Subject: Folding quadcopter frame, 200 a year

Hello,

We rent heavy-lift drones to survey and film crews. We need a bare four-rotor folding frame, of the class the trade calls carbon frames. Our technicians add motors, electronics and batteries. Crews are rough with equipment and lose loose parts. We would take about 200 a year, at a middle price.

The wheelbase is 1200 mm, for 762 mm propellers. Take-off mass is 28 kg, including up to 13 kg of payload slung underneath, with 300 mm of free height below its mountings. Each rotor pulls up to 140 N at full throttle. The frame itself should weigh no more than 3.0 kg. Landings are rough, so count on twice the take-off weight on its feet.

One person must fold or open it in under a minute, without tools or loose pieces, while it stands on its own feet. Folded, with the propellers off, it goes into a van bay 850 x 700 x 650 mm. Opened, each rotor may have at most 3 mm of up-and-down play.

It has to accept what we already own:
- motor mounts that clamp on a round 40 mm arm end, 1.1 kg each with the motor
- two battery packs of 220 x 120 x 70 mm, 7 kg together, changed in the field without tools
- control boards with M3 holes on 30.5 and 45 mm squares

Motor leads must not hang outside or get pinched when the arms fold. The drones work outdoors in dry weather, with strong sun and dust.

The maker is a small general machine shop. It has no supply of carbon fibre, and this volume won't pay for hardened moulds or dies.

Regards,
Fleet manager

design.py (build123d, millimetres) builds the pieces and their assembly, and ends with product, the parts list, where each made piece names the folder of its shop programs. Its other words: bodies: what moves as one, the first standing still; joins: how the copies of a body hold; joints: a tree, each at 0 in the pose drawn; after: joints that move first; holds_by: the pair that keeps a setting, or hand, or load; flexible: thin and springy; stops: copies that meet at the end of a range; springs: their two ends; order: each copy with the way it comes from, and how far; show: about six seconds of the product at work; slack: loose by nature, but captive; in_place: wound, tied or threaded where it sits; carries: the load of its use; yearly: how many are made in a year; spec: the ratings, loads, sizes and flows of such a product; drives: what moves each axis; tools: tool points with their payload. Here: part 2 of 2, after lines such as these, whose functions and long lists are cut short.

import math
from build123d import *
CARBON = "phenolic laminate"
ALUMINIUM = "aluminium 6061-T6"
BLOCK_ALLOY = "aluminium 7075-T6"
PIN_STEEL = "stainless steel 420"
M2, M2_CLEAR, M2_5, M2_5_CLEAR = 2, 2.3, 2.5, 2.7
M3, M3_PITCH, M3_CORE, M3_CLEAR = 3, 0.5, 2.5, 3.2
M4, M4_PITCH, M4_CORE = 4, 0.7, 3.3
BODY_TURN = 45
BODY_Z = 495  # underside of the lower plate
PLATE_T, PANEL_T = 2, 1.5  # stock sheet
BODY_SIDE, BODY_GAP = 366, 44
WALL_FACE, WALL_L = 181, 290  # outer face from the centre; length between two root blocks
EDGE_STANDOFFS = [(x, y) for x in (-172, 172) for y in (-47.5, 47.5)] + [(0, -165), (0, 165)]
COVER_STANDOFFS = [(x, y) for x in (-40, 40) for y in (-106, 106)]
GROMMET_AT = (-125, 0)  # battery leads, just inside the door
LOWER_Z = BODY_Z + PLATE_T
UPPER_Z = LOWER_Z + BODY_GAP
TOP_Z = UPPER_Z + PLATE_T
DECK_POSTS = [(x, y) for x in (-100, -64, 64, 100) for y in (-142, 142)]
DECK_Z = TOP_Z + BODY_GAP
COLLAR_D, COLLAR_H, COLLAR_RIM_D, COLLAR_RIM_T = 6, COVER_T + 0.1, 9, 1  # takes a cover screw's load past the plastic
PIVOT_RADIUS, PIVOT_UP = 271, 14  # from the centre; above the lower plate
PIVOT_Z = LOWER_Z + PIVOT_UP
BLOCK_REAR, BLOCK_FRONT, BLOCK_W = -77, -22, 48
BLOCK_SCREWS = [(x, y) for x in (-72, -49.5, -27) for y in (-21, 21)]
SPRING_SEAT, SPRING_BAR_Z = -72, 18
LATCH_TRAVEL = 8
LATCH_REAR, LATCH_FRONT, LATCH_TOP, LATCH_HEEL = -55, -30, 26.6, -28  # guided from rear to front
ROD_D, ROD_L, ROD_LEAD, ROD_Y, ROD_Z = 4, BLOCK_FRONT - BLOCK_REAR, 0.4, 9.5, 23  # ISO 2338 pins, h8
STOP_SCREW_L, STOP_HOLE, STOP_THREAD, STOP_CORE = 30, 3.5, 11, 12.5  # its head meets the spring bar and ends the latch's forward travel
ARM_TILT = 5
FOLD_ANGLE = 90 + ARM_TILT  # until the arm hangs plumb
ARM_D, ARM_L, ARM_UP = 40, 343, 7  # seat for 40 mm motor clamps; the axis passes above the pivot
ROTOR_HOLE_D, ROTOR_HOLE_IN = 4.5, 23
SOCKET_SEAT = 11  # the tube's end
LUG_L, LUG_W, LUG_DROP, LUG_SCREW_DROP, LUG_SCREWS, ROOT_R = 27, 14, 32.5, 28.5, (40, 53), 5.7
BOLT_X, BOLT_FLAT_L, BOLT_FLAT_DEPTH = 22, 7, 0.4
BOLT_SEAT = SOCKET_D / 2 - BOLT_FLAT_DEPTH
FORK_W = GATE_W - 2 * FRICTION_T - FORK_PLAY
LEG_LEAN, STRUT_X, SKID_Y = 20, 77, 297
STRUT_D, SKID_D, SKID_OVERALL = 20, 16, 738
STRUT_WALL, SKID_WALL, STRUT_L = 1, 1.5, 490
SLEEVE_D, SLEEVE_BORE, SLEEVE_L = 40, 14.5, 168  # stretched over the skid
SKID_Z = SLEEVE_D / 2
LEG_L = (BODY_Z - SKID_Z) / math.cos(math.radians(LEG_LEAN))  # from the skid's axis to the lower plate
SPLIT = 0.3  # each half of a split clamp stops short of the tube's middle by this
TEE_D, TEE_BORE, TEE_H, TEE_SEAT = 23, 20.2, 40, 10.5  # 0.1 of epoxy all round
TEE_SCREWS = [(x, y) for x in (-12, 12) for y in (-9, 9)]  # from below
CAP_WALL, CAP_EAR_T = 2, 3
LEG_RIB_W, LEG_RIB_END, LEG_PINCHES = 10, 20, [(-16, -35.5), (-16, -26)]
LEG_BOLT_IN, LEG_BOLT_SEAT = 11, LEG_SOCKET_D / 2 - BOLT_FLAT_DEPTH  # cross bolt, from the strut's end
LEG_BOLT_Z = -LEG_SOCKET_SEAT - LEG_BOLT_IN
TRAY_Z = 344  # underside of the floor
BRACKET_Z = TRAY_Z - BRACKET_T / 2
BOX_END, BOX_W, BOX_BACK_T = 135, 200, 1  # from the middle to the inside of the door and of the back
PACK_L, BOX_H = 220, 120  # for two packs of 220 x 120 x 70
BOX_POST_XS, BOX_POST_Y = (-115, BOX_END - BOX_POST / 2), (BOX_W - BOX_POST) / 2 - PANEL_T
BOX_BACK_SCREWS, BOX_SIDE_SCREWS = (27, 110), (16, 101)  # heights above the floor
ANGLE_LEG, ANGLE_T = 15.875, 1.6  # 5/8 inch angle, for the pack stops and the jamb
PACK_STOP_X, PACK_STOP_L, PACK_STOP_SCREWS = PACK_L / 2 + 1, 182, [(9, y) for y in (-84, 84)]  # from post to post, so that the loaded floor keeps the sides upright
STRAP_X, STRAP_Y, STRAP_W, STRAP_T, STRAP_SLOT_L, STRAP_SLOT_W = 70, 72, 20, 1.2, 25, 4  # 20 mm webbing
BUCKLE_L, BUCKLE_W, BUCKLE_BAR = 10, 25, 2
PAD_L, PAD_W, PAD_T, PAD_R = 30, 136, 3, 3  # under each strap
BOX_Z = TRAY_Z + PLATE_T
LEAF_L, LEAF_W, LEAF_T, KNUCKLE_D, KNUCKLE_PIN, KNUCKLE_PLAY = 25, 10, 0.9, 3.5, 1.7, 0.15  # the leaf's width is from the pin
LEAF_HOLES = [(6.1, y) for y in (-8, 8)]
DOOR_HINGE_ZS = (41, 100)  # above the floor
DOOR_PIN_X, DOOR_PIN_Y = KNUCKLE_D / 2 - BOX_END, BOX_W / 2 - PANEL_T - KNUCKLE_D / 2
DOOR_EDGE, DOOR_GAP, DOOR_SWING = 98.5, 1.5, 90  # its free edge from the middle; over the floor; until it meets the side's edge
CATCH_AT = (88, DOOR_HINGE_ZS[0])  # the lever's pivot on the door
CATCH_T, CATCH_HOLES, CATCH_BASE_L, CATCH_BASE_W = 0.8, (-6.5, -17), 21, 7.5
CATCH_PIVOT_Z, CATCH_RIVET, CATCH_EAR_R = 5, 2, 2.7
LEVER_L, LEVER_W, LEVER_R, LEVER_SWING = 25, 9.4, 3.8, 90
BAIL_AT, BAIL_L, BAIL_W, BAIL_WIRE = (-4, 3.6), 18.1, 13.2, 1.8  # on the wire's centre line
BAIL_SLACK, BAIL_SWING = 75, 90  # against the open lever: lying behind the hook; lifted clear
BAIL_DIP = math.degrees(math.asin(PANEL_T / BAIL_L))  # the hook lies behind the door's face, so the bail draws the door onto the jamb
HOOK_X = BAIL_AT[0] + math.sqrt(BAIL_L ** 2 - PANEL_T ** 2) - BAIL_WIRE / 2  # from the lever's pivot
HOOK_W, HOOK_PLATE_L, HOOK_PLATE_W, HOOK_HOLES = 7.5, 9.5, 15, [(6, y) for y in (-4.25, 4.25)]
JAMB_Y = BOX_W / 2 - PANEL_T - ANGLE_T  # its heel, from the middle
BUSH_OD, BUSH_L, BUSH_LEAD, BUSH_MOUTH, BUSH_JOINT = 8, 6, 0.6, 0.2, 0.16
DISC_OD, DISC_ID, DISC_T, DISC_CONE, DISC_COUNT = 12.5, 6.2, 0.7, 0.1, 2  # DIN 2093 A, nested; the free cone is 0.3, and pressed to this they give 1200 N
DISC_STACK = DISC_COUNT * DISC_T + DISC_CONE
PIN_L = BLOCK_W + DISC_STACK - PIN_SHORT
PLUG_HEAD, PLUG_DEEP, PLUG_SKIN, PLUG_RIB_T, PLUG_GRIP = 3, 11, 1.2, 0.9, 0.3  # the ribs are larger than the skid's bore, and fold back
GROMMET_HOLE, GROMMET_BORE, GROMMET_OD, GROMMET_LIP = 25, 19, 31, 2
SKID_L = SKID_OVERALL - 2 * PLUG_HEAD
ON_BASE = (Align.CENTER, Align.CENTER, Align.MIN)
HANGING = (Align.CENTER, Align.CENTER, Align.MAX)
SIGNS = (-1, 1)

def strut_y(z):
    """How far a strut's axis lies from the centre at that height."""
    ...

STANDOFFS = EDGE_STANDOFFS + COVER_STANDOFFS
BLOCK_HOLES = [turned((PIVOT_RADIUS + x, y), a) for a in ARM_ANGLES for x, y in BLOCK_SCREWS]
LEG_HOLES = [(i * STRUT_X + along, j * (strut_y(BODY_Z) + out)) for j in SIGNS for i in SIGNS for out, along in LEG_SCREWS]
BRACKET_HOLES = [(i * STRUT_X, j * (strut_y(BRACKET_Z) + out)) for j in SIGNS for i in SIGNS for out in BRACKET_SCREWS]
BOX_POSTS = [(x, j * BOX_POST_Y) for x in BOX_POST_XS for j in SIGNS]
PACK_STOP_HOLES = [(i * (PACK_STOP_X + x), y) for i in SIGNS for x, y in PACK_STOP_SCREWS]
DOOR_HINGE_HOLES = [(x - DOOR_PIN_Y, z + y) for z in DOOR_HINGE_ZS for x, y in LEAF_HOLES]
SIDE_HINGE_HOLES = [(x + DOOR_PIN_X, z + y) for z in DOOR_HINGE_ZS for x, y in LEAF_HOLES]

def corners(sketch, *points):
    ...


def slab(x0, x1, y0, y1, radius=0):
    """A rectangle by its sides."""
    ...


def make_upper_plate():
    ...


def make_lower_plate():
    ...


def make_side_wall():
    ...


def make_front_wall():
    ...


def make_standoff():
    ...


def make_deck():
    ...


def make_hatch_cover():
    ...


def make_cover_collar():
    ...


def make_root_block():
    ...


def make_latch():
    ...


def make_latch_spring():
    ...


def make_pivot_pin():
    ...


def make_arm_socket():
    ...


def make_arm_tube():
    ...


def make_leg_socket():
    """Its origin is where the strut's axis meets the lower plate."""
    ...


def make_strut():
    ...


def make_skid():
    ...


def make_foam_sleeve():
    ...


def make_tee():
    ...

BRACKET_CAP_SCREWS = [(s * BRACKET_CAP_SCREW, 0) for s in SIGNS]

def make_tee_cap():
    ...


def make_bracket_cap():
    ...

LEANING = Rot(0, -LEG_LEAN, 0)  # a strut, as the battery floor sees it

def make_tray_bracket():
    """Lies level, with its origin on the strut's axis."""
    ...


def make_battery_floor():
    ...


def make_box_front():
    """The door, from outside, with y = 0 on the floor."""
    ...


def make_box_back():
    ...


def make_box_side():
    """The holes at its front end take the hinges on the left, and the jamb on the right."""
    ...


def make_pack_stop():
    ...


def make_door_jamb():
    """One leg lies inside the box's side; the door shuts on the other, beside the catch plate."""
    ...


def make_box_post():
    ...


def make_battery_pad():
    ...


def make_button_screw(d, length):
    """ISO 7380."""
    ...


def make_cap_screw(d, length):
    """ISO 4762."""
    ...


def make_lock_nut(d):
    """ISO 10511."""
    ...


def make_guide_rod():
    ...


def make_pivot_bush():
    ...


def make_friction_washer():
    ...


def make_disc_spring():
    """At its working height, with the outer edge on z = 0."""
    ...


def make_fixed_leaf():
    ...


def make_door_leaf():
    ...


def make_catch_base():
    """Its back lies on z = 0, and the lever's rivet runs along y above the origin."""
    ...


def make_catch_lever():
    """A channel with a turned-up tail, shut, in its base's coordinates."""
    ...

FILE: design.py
def make_catch_bail():
    """A wire loop, lying level in its base's coordinates; its ends turn in along y through the lever's flanges."""
    (x, z), half, end = BAIL_AT, BAIL_W / 2, LEVER_W / 2 - CATCH_T
    start = (x - BAIL_WIRE / 2, -half, z)
    with BuildPart() as bail:
        with BuildLine():
            path = FilletPolyline(start, (x + BAIL_L, -half, z), (x + BAIL_L, half, z), (start[0], half, z), radius=1.3 * BAIL_WIRE)
        with BuildSketch(Plane(start, x_dir=(0, 1, 0), z_dir=(1, 0, 0))):
            Circle(BAIL_WIRE / 2)
        sweep(path=path)
        with Locations(*[Pos(x, 0, z) * Rot(90 * s, 0, 0) * Pos(0, 0, end) for s in SIGNS]):
            Cylinder(BAIL_WIRE / 2, half - end, align=ON_BASE)
    return bail.part


def make_catch_plate():
    """Its back lies on z = 0, and the bail bears on its hook at x = 0."""
    curl = BAIL_AT[1] + 0.75 * BAIL_WIRE
    with BuildPart() as plate:
        with BuildSketch():
            add(slab(0.2, HOOK_PLATE_L, -HOOK_PLATE_W / 2, HOOK_PLATE_W / 2, 1.5 * CATCH_T))
            with Locations(*HOOK_HOLES):
                Circle(M2_5_CLEAR / 2, mode=Mode.SUBTRACT)
        extrude(amount=CATCH_T)
        with BuildSketch(Plane.XZ) as hook:
            with Locations((BAIL_WIRE, curl)):
                Circle(BAIL_WIRE + CATCH_T)
                Circle(BAIL_WIRE, mode=Mode.SUBTRACT)
            add(slab(-CATCH_T, BAIL_WIRE, curl, 2 * curl), mode=Mode.INTERSECT)
            add(slab(-CATCH_T, 0, 0, curl))
            add(slab(0, CATCH_T, 0, CATCH_T))
            fillet(corners(hook, (-CATCH_T, 0)), CATCH_T)
        extrude(amount=HOOK_W / 2, both=True)
    return plate.part


def make_skid_plug():
    stem_r = SKID_D / 2 - SKID_WALL - PLUG_SKIN
    with BuildPart() as plug:
        Cylinder(SKID_D / 2, PLUG_HEAD, align=ON_BASE)
        fillet(plug.faces().sort_by(Axis.Z)[-1].edges(), 0.4 * PLUG_HEAD)
        Cylinder(stem_r, PLUG_DEEP, align=HANGING)
        with Locations(*[(0, 0, -PLUG_DEEP * k / 4.6) for k in range(1, 5)]):
            Cylinder(stem_r + PLUG_SKIN + PLUG_GRIP, PLUG_RIB_T, align=ON_BASE)
        Cylinder(stem_r - PLUG_SKIN, PLUG_DEEP, align=HANGING, mode=Mode.SUBTRACT)
    return plug.part


def make_grommet():
    with BuildPart() as grommet:
        with Locations((0, 0, GROMMET_LIP / 2), (0, 0, -PLATE_T - GROMMET_LIP / 2)):
            Cylinder(GROMMET_OD / 2, GROMMET_LIP)
        fillet(grommet.edges().filter_by(GeomType.CIRCLE), 0.4 * GROMMET_LIP)
        Cylinder(GROMMET_HOLE / 2, PLATE_T, align=HANGING)
        Hole(GROMMET_BORE / 2)
    return grommet.part


def make_battery_strap():
    """Drawn tight round the floor between two slots, and round the room of two packs; z = 0 is the floor's underside."""
    top, web = PLATE_T + PAD_T + BOX_H, STRAP_Y - STRAP_SLOT_W / 2
    with BuildPart() as strap:
        with BuildSketch(Plane.YZ):
            add(slab(-web - STRAP_T, web + STRAP_T, -STRAP_T, top + STRAP_T, STRAP_T))
            add(slab(-web, web, 0, top), mode=Mode.SUBTRACT)
            add(slab(-STRAP_Y / 2, STRAP_Y / 2, -2 * STRAP_T, 0))  # the lap, doubled back through the buckle under the floor, where a hand has room
        extrude(amount=STRAP_W / 2, both=True)
        with BuildSketch(Plane.XY), Locations((0, STRAP_Y / 2)):
            RectangleRounded(BUCKLE_W, BUCKLE_L, BUCKLE_BAR)
        extrude(amount=-STRAP_T - BUCKLE_BAR)
    return strap.part


# Places
BODY = Rot(0, 0, BODY_TURN)
HINGES = [Rot(0, 0, 90 * k) * Pos(PIVOT_RADIUS, 0, PIVOT_Z) for k in range(4)]
ARMS = [hinge * Rot(0, -ARM_TILT, 0) for hinge in HINGES]
SIDES = [BODY * Rot(0, 0, 90 * s) for s in SIGNS]  # x outward, y along the skid
LEGS = [side * Pos(SKID_Y, s * STRUT_X, SKID_Z) * LEANING for side in SIDES for s in SIGNS]
LEG_TOPS = [leg * Pos(0, 0, LEG_L) for leg in LEGS]
BRACKETS = [side * Pos(strut_y(BRACKET_Z), s * STRUT_X, BRACKET_Z) for side in SIDES for s in SIGNS]
SKIDS = [side * Pos(SKID_Y, 0, SKID_Z) for side in SIDES]
SKID_ENDS = [skid * Rot(90 * s, 0, 0) for skid in SKIDS for s in SIGNS]
WALLS = [BODY * Rot(0, 0, 90 * k - 90) * Pos(0, PANEL_T - WALL_FACE, LOWER_Z + BODY_GAP / 2) * Rot(90, 0, 0) for k in range(4)]
ALONG_X, FLIP = Rot(0, 90, 0), Rot(180, 0, 0)
PIVOT_FACES = [[hinge * Rot(-90 * s, 0, 0) * Pos(0, 0, BLOCK_W / 2) for hinge in HINGES] for s in SIGNS]  # the cheeks' outsides, z outward
BOX = BODY * Pos(0, 0, BOX_Z)
BOX_FRONT, BOX_BACK = (BOX * Rot(0, 0, 90 * s) * Pos(0, -BOX_END, 0) * Rot(90, 0, 0) for s in SIGNS)  # insides, z outward
BOX_SIDES = [BOX * Pos(0, s * (BOX_W - PANEL_T) / 2, 0) * Rot(90, 0, 0) for s in SIGNS]  # middle planes: right, left
PACK_STOPS = [BOX * Rot(0, 0, a) * Pos(PACK_STOP_X, 0, 0) * Rot(90, 0, 0) for a in (180, 0)]
DOOR_HINGES = [BOX * Pos(DOOR_PIN_X, DOOR_PIN_Y, z) * Rot(0, 0, 180) * Rot(-90, 0, 0) for z in DOOR_HINGE_ZS]
JAMB = BOX * Pos(-BOX_END, -JAMB_Y, CATCH_AT[1] + LEAF_L / 2) * FLIP
CATCH = BOX_FRONT * Pos(*CATCH_AT, PANEL_T)
BAIL = CATCH * Pos(BAIL_AT[0], 0, BAIL_AT[1]) * Rot(0, BAIL_DIP, 0)
HOOK = CATCH * Pos(HOOK_X, 0, -PANEL_T)


def on_side(k, points):
    """Places on the outside of the right (0) or left (1) side of the box, z outward."""
    return [BOX_SIDES[k] * Pos(x, y) * Rot(180 * k, 0, 0) * Pos(0, 0, PANEL_T / 2) for x, y in points]


# Under each small screw's head, with the thickness that it and its nut clamp
HINGE_BOLTS = [(place, PANEL_T + LEAF_T) for place in [BOX_FRONT * Pos(x, y, PANEL_T) for x, y in DOOR_HINGE_HOLES] + on_side(1, SIDE_HINGE_HOLES)]
HINGE_BOLTS += [(place, PANEL_T + ANGLE_T) for place in on_side(0, SIDE_HINGE_HOLES[:len(LEAF_HOLES)])]
CATCH_BOLTS = [(CATCH * Pos(x, 0, CATCH_T), CATCH_T + PANEL_T) for x in CATCH_HOLES] + [(HOOK * Pos(x, y, CATCH_T), CATCH_T + ANGLE_T) for x, y in HOOK_HOLES]


def on_body(points, z, turn=Location()):
    return [BODY * Pos(x, y, z) * turn for x, y in points]


if __name__ == "__main__":
    standoff, block, latch, socket, tube = make_standoff(), make_root_block(), make_latch(), make_arm_socket(), make_arm_tube()
    rod, spring, pin, bush = make_guide_rod(), make_latch_spring(), make_pivot_pin(), make_pivot_bush()
    wall, box_side, box_post, pad, strap = make_side_wall(), make_box_side(), make_box_post(), make_battery_pad(), make_battery_strap()
    leg_socket, strut, tee, tee_cap, bracket, bracket_cap = make_leg_socket(), make_strut(), make_tee(), make_tee_cap(), make_tray_bracket(), make_bracket_cap()
    skid, sleeve, plug, washer, disc = make_skid(), make_foam_sleeve(), make_skid_plug(), make_friction_washer(), make_disc_spring()
    collar, pack_stop, fixed_leaf, door_leaf = make_cover_collar(), make_pack_stop(), make_fixed_leaf(), make_door_leaf()
    m2_5x6, m3x6, m3x8, m3x10, m4x8 = (make_button_screw(*size) for size in ((M2_5, 6), (M3, 6), (M3, 8), (M3, 10), (M4, 8)))
    cap8, cap10, cap14, cap30, cap50 = (make_cap_screw(M3, length) for length in (8, 10, 14, STOP_SCREW_L, 50))
    m2x6, m2_nut, m2_5_nut, nut = make_cap_screw(M2, 6), make_lock_nut(M2), make_lock_nut(M2_5), make_lock_nut(M3)
    assembly = Compound(children=[
        BODY * Pos(0, 0, BODY_Z) * make_lower_plate(),  # Lower plate-1
        BODY * Pos(0, 0, UPPER_Z) * make_upper_plate(),  # Upper plate-1
        WALLS[0] * make_front_wall(),  # Front wall-1
        *[place * wall for place in WALLS[1:]],  # Side wall
        *[place * standoff for place in on_body(STANDOFFS, LOWER_Z)],  # Standoff
        *[place * standoff for place in on_body(DECK_POSTS, TOP_Z)],  # Deck post
        BODY * Pos(0, 0, DECK_Z) * make_deck(),  # Deck-1
        BODY * Pos(0, 0, TOP_Z) * make_hatch_cover(),  # Hatch cover-1
        BODY * Pos(*GROMMET_AT, LOWER_Z) * make_grommet(),  # Grommet-1
        *[place * m3x8 for place in on_body(BLOCK_HOLES + STANDOFFS, BODY_Z, FLIP)],  # Lower plate screw
        *[place * m3x8 for place in on_body(BLOCK_HOLES + EDGE_STANDOFFS, TOP_Z)],  # Upper plate screw
        *[place * collar for place in on_body(COVER_STANDOFFS, TOP_Z)],  # Cover collar
        *[place * m3x10 for place in on_body(COVER_STANDOFFS, TOP_Z + COLLAR_H + COLLAR_RIM_T)],  # Cover screw
        *[place * m3x8 for place in on_body(DECK_POSTS, UPPER_Z, FLIP)],  # Post screw
        *[place * m3x8 for place in on_body(DECK_POSTS, DECK_Z + PANEL_T)],  # Deck screw
        *[hinge * block for hinge in HINGES],  # Root block
        *[hinge * latch for hinge in HINGES],  # Latch
        *[hinge * Pos(BLOCK_REAR, s * ROD_Y, ROD_Z) * ALONG_X * rod for hinge in HINGES for s in SIGNS],  # Guide rod
        *[hinge * Pos(SPRING_SEAT, s * ROD_Y, ROD_Z) * ALONG_X * spring for hinge in HINGES for s in SIGNS],  # Latch spring
        *[hinge * Pos(BLOCK_REAR, 0, ROD_Z) * Rot(0, -90, 0) * cap30 for hinge in HINGES],  # Latch stop screw
        *[face * Pos(0, 0, DISC_STACK - PIN_L) * pin for face in PIVOT_FACES[1]],  # Pivot pin
        *[face * Pos(0, 0, k * DISC_T) * disc for face in PIVOT_FACES[1] for k in range(DISC_COUNT)],  # Disc spring
        *[face * Pos(0, 0, DISC_STACK) * m4x8 for face in PIVOT_FACES[1]],  # Pivot screw
        *[face * m4x8 for face in PIVOT_FACES[0]],  # Friction screw
        *[hinge * Rot(-90 * s, 0, 0) * Pos(0, 0, FORK_W / 2) * washer for hinge in HINGES for s in SIGNS],  # Friction washer
        *[arm * socket for arm in ARMS],  # Arm socket
        *[arm * Rot(-90 * s, 0, 0) * Pos(0, 0, FORK_W / 2 - BUSH_L) * Rot(0, 0, 90) * bush for arm in ARMS for s in SIGNS],  # Pivot bush
        *[arm * Pos(SOCKET_SEAT, 0, ARM_UP) * ALONG_X * tube for arm in ARMS],  # Arm tube
        *[arm * Pos(x, LUG_W / 2, ARM_UP - LUG_SCREW_DROP) * Rot(-90, 0, 0) * cap14 for arm in ARMS for x in LUG_SCREWS],  # Arm clamp screw
        *[arm * Pos(BOLT_X, 0, ARM_UP + BOLT_SEAT) * cap50 for arm in ARMS],  # Cross bolt
        *[arm * Pos(BOLT_X, 0, ARM_UP - BOLT_SEAT) * FLIP * nut for arm in ARMS],  # Lock nut
        *[top * leg_socket for top in LEG_TOPS],  # Leg socket
        *[place * m3x8 for place in on_body(LEG_HOLES, LOWER_Z)],  # Leg socket screw
        *[top * Pos(x, LEG_RIB_W / 2, z) * Rot(-90, 0, 0) * cap10 for top in LEG_TOPS for x, z in LEG_PINCHES],  # Leg clamp screw
        *[top * Pos(0, LEG_BOLT_SEAT, LEG_BOLT_Z) * Rot(-90, 0, 0) * cap30 for top in LEG_TOPS],  # Leg bolt
        *[top * Pos(0, -LEG_BOLT_SEAT, LEG_BOLT_Z) * Rot(90, 0, 0) * nut for top in LEG_TOPS],  # Leg nut
        *[leg * Pos(0, 0, TEE_SEAT) * strut for leg in LEGS],  # Strut
        *[leg * tee for leg in LEGS],  # Tee
        *[leg * Rot(-90, 0, 0) * tee_cap for leg in LEGS],  # Tee cap
        *[leg * Pos(x, y, -SPLIT - CAP_EAR_T) * FLIP * m3x8 for leg in LEGS for x, y in TEE_SCREWS],  # Tee screw
        *[place * Rot(90, 0, 0) * Pos(0, 0, -SKID_L / 2) * skid for place in SKIDS],  # Skid
        *[end * Pos(0, 0, SKID_L / 2) * plug for end in SKID_ENDS],  # Skid plug
        *[end * Pos(0, 0, SKID_OVERALL / 2 - SLEEVE_L) * sleeve for end in SKID_ENDS],  # Foam sleeve
        BODY * Pos(0, 0, TRAY_Z) * make_battery_floor(),  # Battery floor-1
        *[place * bracket for place in BRACKETS],  # Tray bracket
        *[place * LEANING * Rot(0, 0, -90) * bracket_cap for place in BRACKETS],  # Bracket cap
        *[place * LEANING * Pos(SPLIT + CAP_EAR_T, y, z) * ALONG_X * cap8 for place in BRACKETS for y, z in BRACKET_CAP_SCREWS],  # Bracket cap screw
        *[place * m3x6 for place in on_body(BRACKET_HOLES, BOX_Z)],  # Bracket screw
        *[place * box_post for place in on_body(BOX_POSTS, BOX_Z)],  # Box post
        *[place * m3x8 for place in on_body(BOX_POSTS, TRAY_Z, FLIP)],  # Box post screw
        BOX_BACK * make_box_back(),  # Box back-1
        *[BOX_BACK * Pos(s * BOX_POST_Y, h, BOX_BACK_T) * m3x6 for s in SIGNS for h in BOX_BACK_SCREWS],  # Box back screw
        *[place * Pos(0, 0, -PANEL_T / 2) * box_side for place in BOX_SIDES],  # Box side
        *[place * m3x6 for k in range(2) for place in on_side(k, [(x, h) for x in BOX_POST_XS for h in BOX_SIDE_SCREWS])],  # Box side screw
        BOX_FRONT * make_box_front(),  # Box front-1
        *[place * fixed_leaf for place in DOOR_HINGES],  # Fixed leaf
        *[place * Rot(0, -DOOR_SWING, 0) * door_leaf for place in DOOR_HINGES],  # Door leaf
        JAMB * make_door_jamb(),  # Door jamb-1
        *[place * m2x6 for place, _ in HINGE_BOLTS],  # Box front screw
        *[place * Pos(0, 0, -grip) * FLIP * m2_nut for place, grip in HINGE_BOLTS],  # Box front nut
        CATCH * make_catch_base(),  # Catch base-1
        CATCH * make_catch_lever(),  # Catch lever-1
        BAIL * Pos(-BAIL_AT[0], 0, -BAIL_AT[1]) * make_catch_bail(),  # Catch bail-1
        HOOK * make_catch_plate(),  # Catch plate-1
        *[place * m2_5x6 for place, _ in CATCH_BOLTS],  # Catch screw
        *[place * Pos(0, 0, -grip) * FLIP * m2_5_nut for place, grip in CATCH_BOLTS],  # Catch nut
        *[place * pack_stop for place in PACK_STOPS],  # Pack stop
        *[place * m3x10 for place in on_body(PACK_STOP_HOLES, BOX_Z + ANGLE_T)],  # Pack stop screw
        *[place * nut for place in on_body(PACK_STOP_HOLES, TRAY_Z, FLIP)],  # Pack stop nut
        *[BOX * Pos(s * STRAP_X, 0, 0) * pad for s in SIGNS],  # Battery pad
        *[BODY * Pos(s * STRAP_X, 0, TRAY_Z) * strap for s in SIGNS],  # Battery strap
    ])


def copies(name, count, group=0):
    """The names of one group of a piece's copies."""
    return [f"{name}-{group * count + k + 1}" for k in range(count)]


def way(place, *direction):
    """A direction of that place, in the product's frame."""
    return [round(v, 6) for v in (place * Pos(*direction)).position - place.position]


def spot(place, *point):
    return [round(v, 4) for v in (place * Pos(*point)).position]


def put(names, direction, travel, **more):
    return {"put": names if isinstance(names, list) else [names], "from": direction, "travel": travel, **more}


UP, DOWN = [0, 0, 1], [0, 0, -1]


def arm_steps(k):
    n, hinge, arm = k + 1, HINGES[k], ARMS[k]
    return [{"group": f"arm unit {n}", "steps": [
        {"put": [f"Root block-{n}"]},
        {"put": [f"Latch-{n}"], "path": [way(hinge, -15, 0, 0), [0, 0, 40]]},
        put(copies("Latch spring", 2, k), UP, 20),
        put(copies("Guide rod", 2, k), way(hinge, 1, 0, 0), 90),
        put(f"Latch stop screw-{n}", way(hinge, -1, 0, 0), 35),
        {"group": f"arm {n}", "steps": [
            {"put": [f"Arm socket-{n}"]},
            *[put(name, way(arm, 0, s, 0), 20) for name, s in zip(copies("Pivot bush", 2, k), SIGNS)],
            put(f"Arm tube-{n}", way(arm, 1, 0, 0), 60),
            put(f"Cross bolt-{n}", way(arm, 0, 0, 1), 60),
            put(f"Lock nut-{n}", way(arm, 0, 0, -1), 20),
            put(copies("Arm clamp screw", 2, k), way(arm, 0, 1, 0), 35)]},
        put(f"@arm {n}", way(hinge, 1, 0, 0), 45),
        put(copies("Friction washer", 2, k), DOWN, 25),
        put(f"Pivot pin-{n}", way(hinge, 0, 1, 0), 55),
        *[put(name, way(hinge, 0, 1, 0), 10) for name in copies("Disc spring", DISC_COUNT, k)],
        put(f"Pivot screw-{n}", way(hinge, 0, 1, 0), 15),
        put(f"Friction screw-{n}", way(hinge, 0, -1, 0), 15)]},
        put(f"@arm unit {n}", UP, 60),
        put(copies("Lower plate screw", len(BLOCK_SCREWS), k), DOWN, 50)]


def leg_steps(k):
    n, leg = k + 1, LEGS[k]
    return [{"group": f"leg {n}", "steps": [{"put": [f"Strut-{n}"]}, put(f"Tee-{n}", way(leg, 0, 0, -1), 40)]},
            put(f"@leg {n}", way(leg, 0, 0, -1), 45),
            put(f"Leg bolt-{n}", way(leg, 0, 1, 0), 40),
            put(f"Leg nut-{n}", way(leg, 0, -1, 0), 15),
            put(copies("Leg clamp screw", len(LEG_PINCHES), k), way(leg, 0, 1, 0), 30)]


def bolt_steps(kind, bolts, numbers, **more):
    """Small screws that lie side by side, from outside, and their nuts from inside."""
    out = bolts[numbers[0] - 1][0]
    return [put([f"{kind} screw-{n}" for n in numbers], way(out, 0, 0, 1), 15, **more), put([f"{kind} nut-{n}" for n in numbers], way(out, 0, 0, -1), 10)]


def door_steps():
    """The catch's lever and bail are swung out of the way for its screws and its plate."""
    out, back = way(BOX_FRONT, 0, 0, 1), way(BOX_FRONT, 0, 0, -1)
    swung_open = {name: way(CATCH, LEVER_L + CATCH_EAR_R, 0, LEVER_L) for name in ("Catch lever-1", "Catch bail-1")}
    return [{"group": "door", "steps": [
        {"put": ["Box front-1"]},
        *[put([f"Fixed leaf-{n}", f"Door leaf-{n}"], back, 15) for n in (1, 2)],
        *bolt_steps("Box front", HINGE_BOLTS, (1, 2, 3, 4)),
        put(["Catch base-1", "Catch lever-1", "Catch bail-1"], out, 15),
        *bolt_steps("Catch", CATCH_BOLTS, (1, 2), aside=swung_open)]},
        put("Door jamb-1", out, 30),
        *bolt_steps("Box front", HINGE_BOLTS, (9, 10)),
        put("@door", out, 30),
        *bolt_steps("Box front", HINGE_BOLTS, (5, 6, 7, 8)),
        put("Catch plate-1", out, 15, aside=swung_open),
        *bolt_steps("Catch", CATCH_BOLTS, (3, 4))]


def skid_steps(k):
    n, down = k + 1, way(LEGS[2 * k], 0, 0, -1)
    ends = list(zip(copies("Skid plug", 2, k), copies("Foam sleeve", 2, k), SKID_ENDS[2 * k:]))
    return [{"group": f"skid {n}", "steps": [
        {"put": [f"Skid-{n}"]},
        *[put(plug_name, way(end, 0, 0, 1), 20) for plug_name, _, end in ends],
        *[put(sleeve_name, way(end, 0, 0, 1), SLEEVE_L + 10) for _, sleeve_name, end in ends]]},
        put(f"@skid {n}", down, 30),
        put(copies("Tee cap", 2, k), down, 30),
        put(copies("Tee screw", 2 * len(TEE_SCREWS), k), down, 25)]


def made(folder, material, finish, **more):
    return {"folder": folder, "material": material, "finish": finish, **more}


def screw(size, finish="blackened steel"):
    return {"bought": size, "finish": finish}


WEAVE, BLACK, RED = "#303338 plastic", "#202124 anodised aluminium", "#c8141e anodised aluminium"
NUMBERS = range(1, 5)
HOVER_THRUST = 70  # newtons at each rotor at the 28 kg take-off mass
DRIVE_WEIGHT, PACKS_WEIGHT, PAYLOAD_WEIGHT = 11, 70, 130  # newtons; with the frame they make up that mass
ROTORS = [spot(arm, SOCKET_SEAT + ARM_L - ROTOR_HOLE_IN, 0, ARM_UP) for arm in ARMS]

# The kit has no supply, drives, boards or cables. Each arm leaves a way for its owner's leads: tube, slot in the socket,
# over the pivot pin, between the tail's prongs, which straddle them all through the fold, and down the trough in the block's floor.
# Battery leads enter by the grommet.
product = {
    "name": "Folding carbon quadcopter frame, 1200 mm",
    "yearly": 200,
    "pieces": {
        **{name: made(name.lower().replace(" ", "_"), CARBON, WEAVE) for name in (
            "Lower plate", "Upper plate", "Front wall", "Side wall", "Deck", "Battery floor", "Box front", "Box back", "Box side", "Strut")},
        **{name: made(name.lower().replace(" ", "_"), ALUMINIUM, BLACK) for name in (
            "Arm socket", "Arm tube", "Leg socket", "Skid", "Tee", "Tee cap", "Tray bracket", "Bracket cap", "Box post", "Pack stop", "Door jamb", "Cover collar")},
        "Root block": made("root_block", BLOCK_ALLOY, BLACK),
        "Latch": made("latch", ALUMINIUM, RED),
        "Standoff": made("standoff", ALUMINIUM, RED),
        "Deck post": made("standoff", ALUMINIUM, BLACK),
        "Pivot pin": made("pivot_pin", PIN_STEEL, "stainless steel"),
        "Latch spring": made("latch_spring", "stainless spring steel 301", "stainless steel"),
        "Hatch cover": made("hatch_cover", "ASA", "black plastic"),
        "Foam sleeve": made("foam_sleeve", "foam", "#26292e rubber"),
        "Battery pad": made("battery_pad", "foam", "black rubber"),
        **{name: screw("ISO7380 M3x8") for name in (
            "Lower plate screw", "Upper plate screw", "Post screw", "Deck screw", "Leg socket screw", "Tee screw", "Box post screw")},
        **{name: screw("ISO7380 M3x6") for name in ("Bracket screw", "Box back screw", "Box side screw")},
        # The cover screws and the latches' stop screws are the kind with a nylon locking patch
        **{name: screw("ISO7380 M3x10") for name in ("Cover screw", "Pack stop screw")},
        **{name: screw("ISO4762 M3x30") for name in ("Latch stop screw", "Leg bolt")},
        "Pivot screw": screw("ISO7380 M4x8", "stainless steel"),
        "Friction screw": screw("ISO7380 M4x8"),
        "Bracket cap screw": screw("ISO4762 M3x8"),
        "Leg clamp screw": screw("ISO4762 M3x10"),
        "Arm clamp screw": screw("ISO4762 M3x14"),
        "Cross bolt": screw("ISO4762 M3x50"),
        **{name: screw("ISO10511 M3") for name in ("Lock nut", "Leg nut", "Pack stop nut")},
        "Box front screw": screw("ISO4762 M2x6"),
        "Box front nut": screw("ISO10511 M2"),
        "Catch screw": screw("ISO7380 M2.5x6", "stainless steel"),
        "Catch nut": screw("ISO10511 M2.5", "stainless steel"),
        "Guide rod": {"bought": "ISO2338 4x55", "finish": "stainless steel"},
        # The bush is sold oversize for an H7 hole, and goes in with its joint across the load; it is drawn as pressed in
        "Pivot bush": {"bought": "wrapped composite bush 6 x 8 x 6", "material": "mild steel strip with sintered bronze and PTFE lining", "finish": "tin-plated steel", "grams": 0.99},
        "Friction washer": {"bought": "phenolic friction washer 6.2 x 13 x 1.5", "material": "phenolic laminate", "finish": "black plastic", "grams": 0.21},
        "Disc spring": {"bought": "disc spring DIN 2093 A, 12.5 x 6.2 x 0.7, 660 N", "material": "spring steel 51CrV4", "finish": "blackened steel", "grams": 0.51},
        **{name: {"bought": "butt hinge 25 x 20 x 0.9, steel, 2 plain holes a leaf", "material": "zinc steel", "finish": "blackened steel", "grams": grams}
           for name, grams in (("Fixed leaf", 2.7), ("Door leaf", 2.0))},
        **{name: {"bought": "toggle latch 40 x 15, wire bail, zinc steel, 200 N", "material": "zinc steel", "finish": "zinc steel", "grams": grams}
           for name, grams in (("Catch base", 1.8), ("Catch lever", 2.5), ("Catch bail", 1.1))},
        "Catch plate": {"bought": "catch plate for toggle latch 40, 15 wide, zinc steel, 250 N", "material": "zinc steel", "finish": "zinc steel", "grams": 1.1},
        # Only the plug's ribs give; its head is stiff
        "Skid plug": {"bought": "tube end plug or cap, plug for tube dia. 16 x 1-2", "material": "polyethylene", "finish": "black plastic", "grams": 1.0, "flexible": True},
        "Grommet": {"bought": "rubber grommet for a 25 mm hole, 25 x 19, 2 mm panel", "material": "rubber", "finish": "black rubber", "grams": 2.99, "flexible": True},
        "Battery strap": {"bought": "hook-and-loop battery strap 20 x 620 with buckle", "material": "fabric", "finish": "black fabric", "grams": 10, "flexible": True},
    },
    "bodies": {
        "frame": ["Lower plate-1"],
        **{f"arm {n}": [f"Arm socket-{n}", f"Arm tube-{n}", f"Cross bolt-{n}", f"Lock nut-{n}", *copies("Pivot bush", 2, n - 1), *copies("Arm clamp screw", 2, n - 1)] for n in NUMBERS},
        **{f"latch {n}": [f"Latch-{n}", f"Latch stop screw-{n}"] for n in NUMBERS},
        "door": ["Box front-1", "Catch base-1", *copies("Door leaf", 2), *copies("Box front screw", 4), *copies("Box front nut", 4), *copies("Catch screw", 2), *copies("Catch nut", 2)],
        "catch lever": ["Catch lever-1"],
        "catch bail": ["Catch bail-1"],
    },
    "joins": [
        *[[name, f"Arm socket-{n}", "press"] for n in NUMBERS for name in copies("Pivot bush", 2, n - 1)],
        *[[name, f"Root block-{n}", "press"] for n in NUMBERS for name in copies("Guide rod", 2, n - 1)],
        *[[f"Arm tube-{n}", f"Arm socket-{n}", "clamp"] for n in NUMBERS],
        *[[f"Strut-{n}", f"Leg socket-{n}", "clamp"] for n in NUMBERS],
        *[[f"Strut-{n}", f"Tray bracket-{n}", "clamp"] for n in NUMBERS],
        *[[f"Strut-{n}", f"Tee-{n}", "glue"] for n in NUMBERS],
        *[[f"Skid-{(n + 1) // 2}", f"Tee cap-{n}", "clamp"] for n in NUMBERS],
        *[[f"{name}-{n}", f"Skid-{(n + 1) // 2}", "press"] for name in ("Skid plug", "Foam sleeve") for n in NUMBERS],
        *[[name, "Battery floor-1", "glue"] for name in copies("Battery pad", 2)],  # self-adhesive
        *[[name, "Battery floor-1", "tie"] for name in copies("Battery strap", 2)],
        ["Grommet-1", "Lower plate-1", "snap"],
    ],
    "joints": [
        *[{"name": f"latch {n}", "type": "slide", "on": "frame", "moves": f"latch {n}", "at": spot(hinge, LATCH_FRONT, 0, ROD_Z), "axis": way(hinge, -1, 0, 0),
           "range": [0, LATCH_TRAVEL]} for n, hinge in zip(NUMBERS, HINGES)],
        *[{"name": f"fold {n}", "type": "hinge", "on": "frame", "moves": f"arm {n}", "at": spot(hinge, 0, 0, 0), "axis": way(hinge, 0, 1, 0),
           "range": [0, FOLD_ANGLE], "after": {f"latch {n}": LATCH_TRAVEL}, "holds_by": [f"Latch-{n}", f"Arm socket-{n}"]} for n, hinge in zip(NUMBERS, HINGES)],
        {"name": "door", "type": "hinge", "on": "frame", "moves": "door", "at": spot(DOOR_HINGES[0], 0, 0, 0), "axis": DOWN,
         "range": [0, DOOR_SWING], "after": {"catch lever": LEVER_SWING, "catch bail": BAIL_SWING}, "holds_by": ["Catch bail-1", "Catch plate-1"]},
        {"name": "catch lever", "type": "hinge", "on": "door", "moves": "catch lever", "at": spot(CATCH, 0, 0, CATCH_PIVOT_Z), "axis": way(CATCH, 0, 1, 0),
         "range": [0, LEVER_SWING], "after": {"catch bail": BAIL_SWING}, "holds_by": ["Catch bail-1", "Catch plate-1"]},
        {"name": "catch bail", "type": "hinge", "on": "catch lever", "moves": "catch bail", "at": spot(BAIL, 0, 0, 0), "axis": way(CATCH, 0, -1, 0),
         "after": {"door": DOOR_SWING}, "slack": True},
    ],

    "stops": [
        *[{"joint": f"fold {n}", "at": at, "between": [f"Arm socket-{n}", f"Root block-{n}"]} for n in NUMBERS for at in (0, FOLD_ANGLE)],
        *[{"joint": f"latch {n}", "at": 0, "between": [f"Latch stop screw-{n}", f"Root block-{n}"]} for n in NUMBERS],
        *[{"joint": f"latch {n}", "at": LATCH_TRAVEL, "between": [f"Latch-{n}", "Upper plate-1"]} for n in NUMBERS],
        {"joint": "door", "at": 0, "between": ["Box front-1", "Door jamb-1"]},
        {"joint": "door", "at": DOOR_SWING, "between": ["Box front-1", "Box side-2"]},
    ],
    "springs": [{"copy": name, "from": ["frame", spot(hinge, SPRING_SEAT, s * ROD_Y, ROD_Z)], "to": [f"latch {n}", spot(hinge, LATCH_REAR, s * ROD_Y, ROD_Z)]}
                for n, hinge in zip(NUMBERS, HINGES) for name, s in zip(copies("Latch spring", 2, n - 1), SIGNS)],
    # Screws go in with medium threadlocker, unless they have a lock nut or a nylon patch; threadlocker would crack the ASA cover.
    # M2 takes 0.3 N m, M2.5 0.6, M3 1, or 0.4 where it clamps a strut or skid and 0.2 on an arm tube, and the pivot screw 2.5.
    # Cross bolts and leg bolts are shear pins: their lock nuts are only run up to touch.
    # The guide rods are greased and their seats take retaining compound; wedge and friction washers stay dry.
    # The friction screw presses the disc springs until the arm takes 3 N m to move, 9 N at its rotor hole. Let go with its drive on,
    # the arm then sinks and comes to rest short of the saddle; pushed home, it stays there for transport.
    # With the arm up on its stop, the latch's stop screw is backed out until the wedge is tight, then run in a turn and an eighth.
    # The wedge then cannot creep in under thrust, and wear is taken up the same way.
    # With the box empty, the catch's base is set back 0.8 in its slots from where the shut bail just touches the hook, so that it stays taut under load.
    # Each tee is bonded in a jig that pins the strut's cross hole. Cut edges of laminate are sanded and sealed; the arm tubes' ends and holes are deburred, for the leads.
    "order": [
        {"put": ["Lower plate-1"]},
        put("Grommet-1", UP, 15),
        put(copies("Leg socket", 4), DOWN, 30),
        put(copies("Leg socket screw", len(LEG_HOLES)), UP, 15),
        put(copies("Standoff", len(STANDOFFS)), UP, 20),
        put(copies("Lower plate screw", len(BLOCK_HOLES + STANDOFFS))[len(BLOCK_HOLES):], DOWN, 50),
        *[step for k in range(4) for step in arm_steps(k)],
        put(["Front wall-1", *copies("Side wall", 3)], UP, 70),
        {"group": "top", "steps": [
            {"put": ["Upper plate-1"]},
            put(copies("Deck post", len(DECK_POSTS)), UP, 20),
            put(copies("Post screw", len(DECK_POSTS)), DOWN, 15)]},
        put("@top", UP, 50),
        put(copies("Upper plate screw", len(BLOCK_HOLES + EDGE_STANDOFFS)), UP, 60),
        put("Hatch cover-1", UP, 60),
        put(copies("Cover collar", len(COVER_STANDOFFS)), UP, 60),
        put(copies("Cover screw", len(COVER_STANDOFFS)), UP, 60),
        put("Deck-1", UP, 20),
        put(copies("Deck screw", len(DECK_POSTS)), UP, 15),
        *[step for k in range(4) for step in leg_steps(k)],
        {"group": "battery box", "steps": [
            {"put": ["Battery floor-1"]},
            put(copies("Tray bracket", 4), DOWN, 20),
            put(copies("Bracket screw", len(BRACKET_HOLES)), UP, 15),
            put(copies("Battery pad", 2), UP, 15),
            put(copies("Pack stop", 2), UP, 20),
            put(copies("Pack stop screw", len(PACK_STOP_HOLES)), UP, 25),
            put(copies("Pack stop nut", len(PACK_STOP_HOLES)), DOWN, 15),
            put(copies("Box post", 4), UP, 20),
            put(copies("Box post screw", 4), DOWN, 25),
            *[step for k, s in enumerate(SIGNS) for step in (
                put(f"Box side-{k + 1}", UP, BOX_H + 10),
                put(copies("Box side screw", 2 * len(BOX_SIDE_SCREWS), k), way(BOX, 0, s, 0), 90))],
            put("Box back-1", way(BOX_BACK, 0, 0, 1), 20),
            put(copies("Box back screw", 2 * len(BOX_BACK_SCREWS)), way(BOX_BACK, 0, 0, 1), 20),
            *door_steps(),
            {"put": copies("Battery strap", 2), "in_place": "threaded"}]},
        put("@battery box", DOWN, 480),
        *[step for k, leg in enumerate(LEGS) for step in (
            put(f"Bracket cap-{k + 1}", way(leg, 1, 0, 0), 25),
            put(copies("Bracket cap screw", 2, k), way(leg, 1, 0, 0), 20))],
        *[step for k in range(2) for step in skid_steps(k)],
    ],
    "show": [
        {"move": {f"latch {n}": LATCH_TRAVEL for n in NUMBERS}, "seconds": 0.4},
        {"move": {f"fold {n}": FOLD_ANGLE for n in NUMBERS}, "seconds": 1.6},
        {"move": {f"fold {n}": 0 for n in NUMBERS}, "seconds": 1.6},
        {"move": {f"latch {n}": 0 for n in NUMBERS}, "seconds": 0.3},
        {"move": {"catch lever": LEVER_SWING, "catch bail": BAIL_SLACK}, "seconds": 0.3},
        {"move": {"catch bail": BAIL_SWING}, "seconds": 0.1},
        {"move": {"door": DOOR_SWING}, "seconds": 0.8},
        {"move": {"door": 0}, "seconds": 0.8},
        {"move": {"catch bail": BAIL_SLACK}, "seconds": 0.1},
        {"move": {"catch lever": 0, "catch bail": 0}, "seconds": 0.3},
    ],
    "drives": [],  # every axis is moved by hand
    "tools": [{"on": f"Arm tube-{n}", "at": rotor, "payload_kg": DRIVE_WEIGHT / 10} for n, rotor in zip(NUMBERS, ROTORS)],  # the owner's drives
    "carries": [{"on": ["Battery floor-1"], "newtons": PACKS_WEIGHT}, {"on": copies("Tray bracket", 4), "newtons": PAYLOAD_WEIGHT},
                {"on": copies("Arm tube", 4), "newtons": 4 * DRIVE_WEIGHT}],
    "spec": {
        "size": [1250, 1250, 590],
        "grams": 3000,
        "loads": [{"on": f"Arm tube-{n}", "newtons": 2 * HOVER_THRUST, "way": UP, "at": rotor} for n, rotor in zip(NUMBERS, ROTORS)],
    },
}
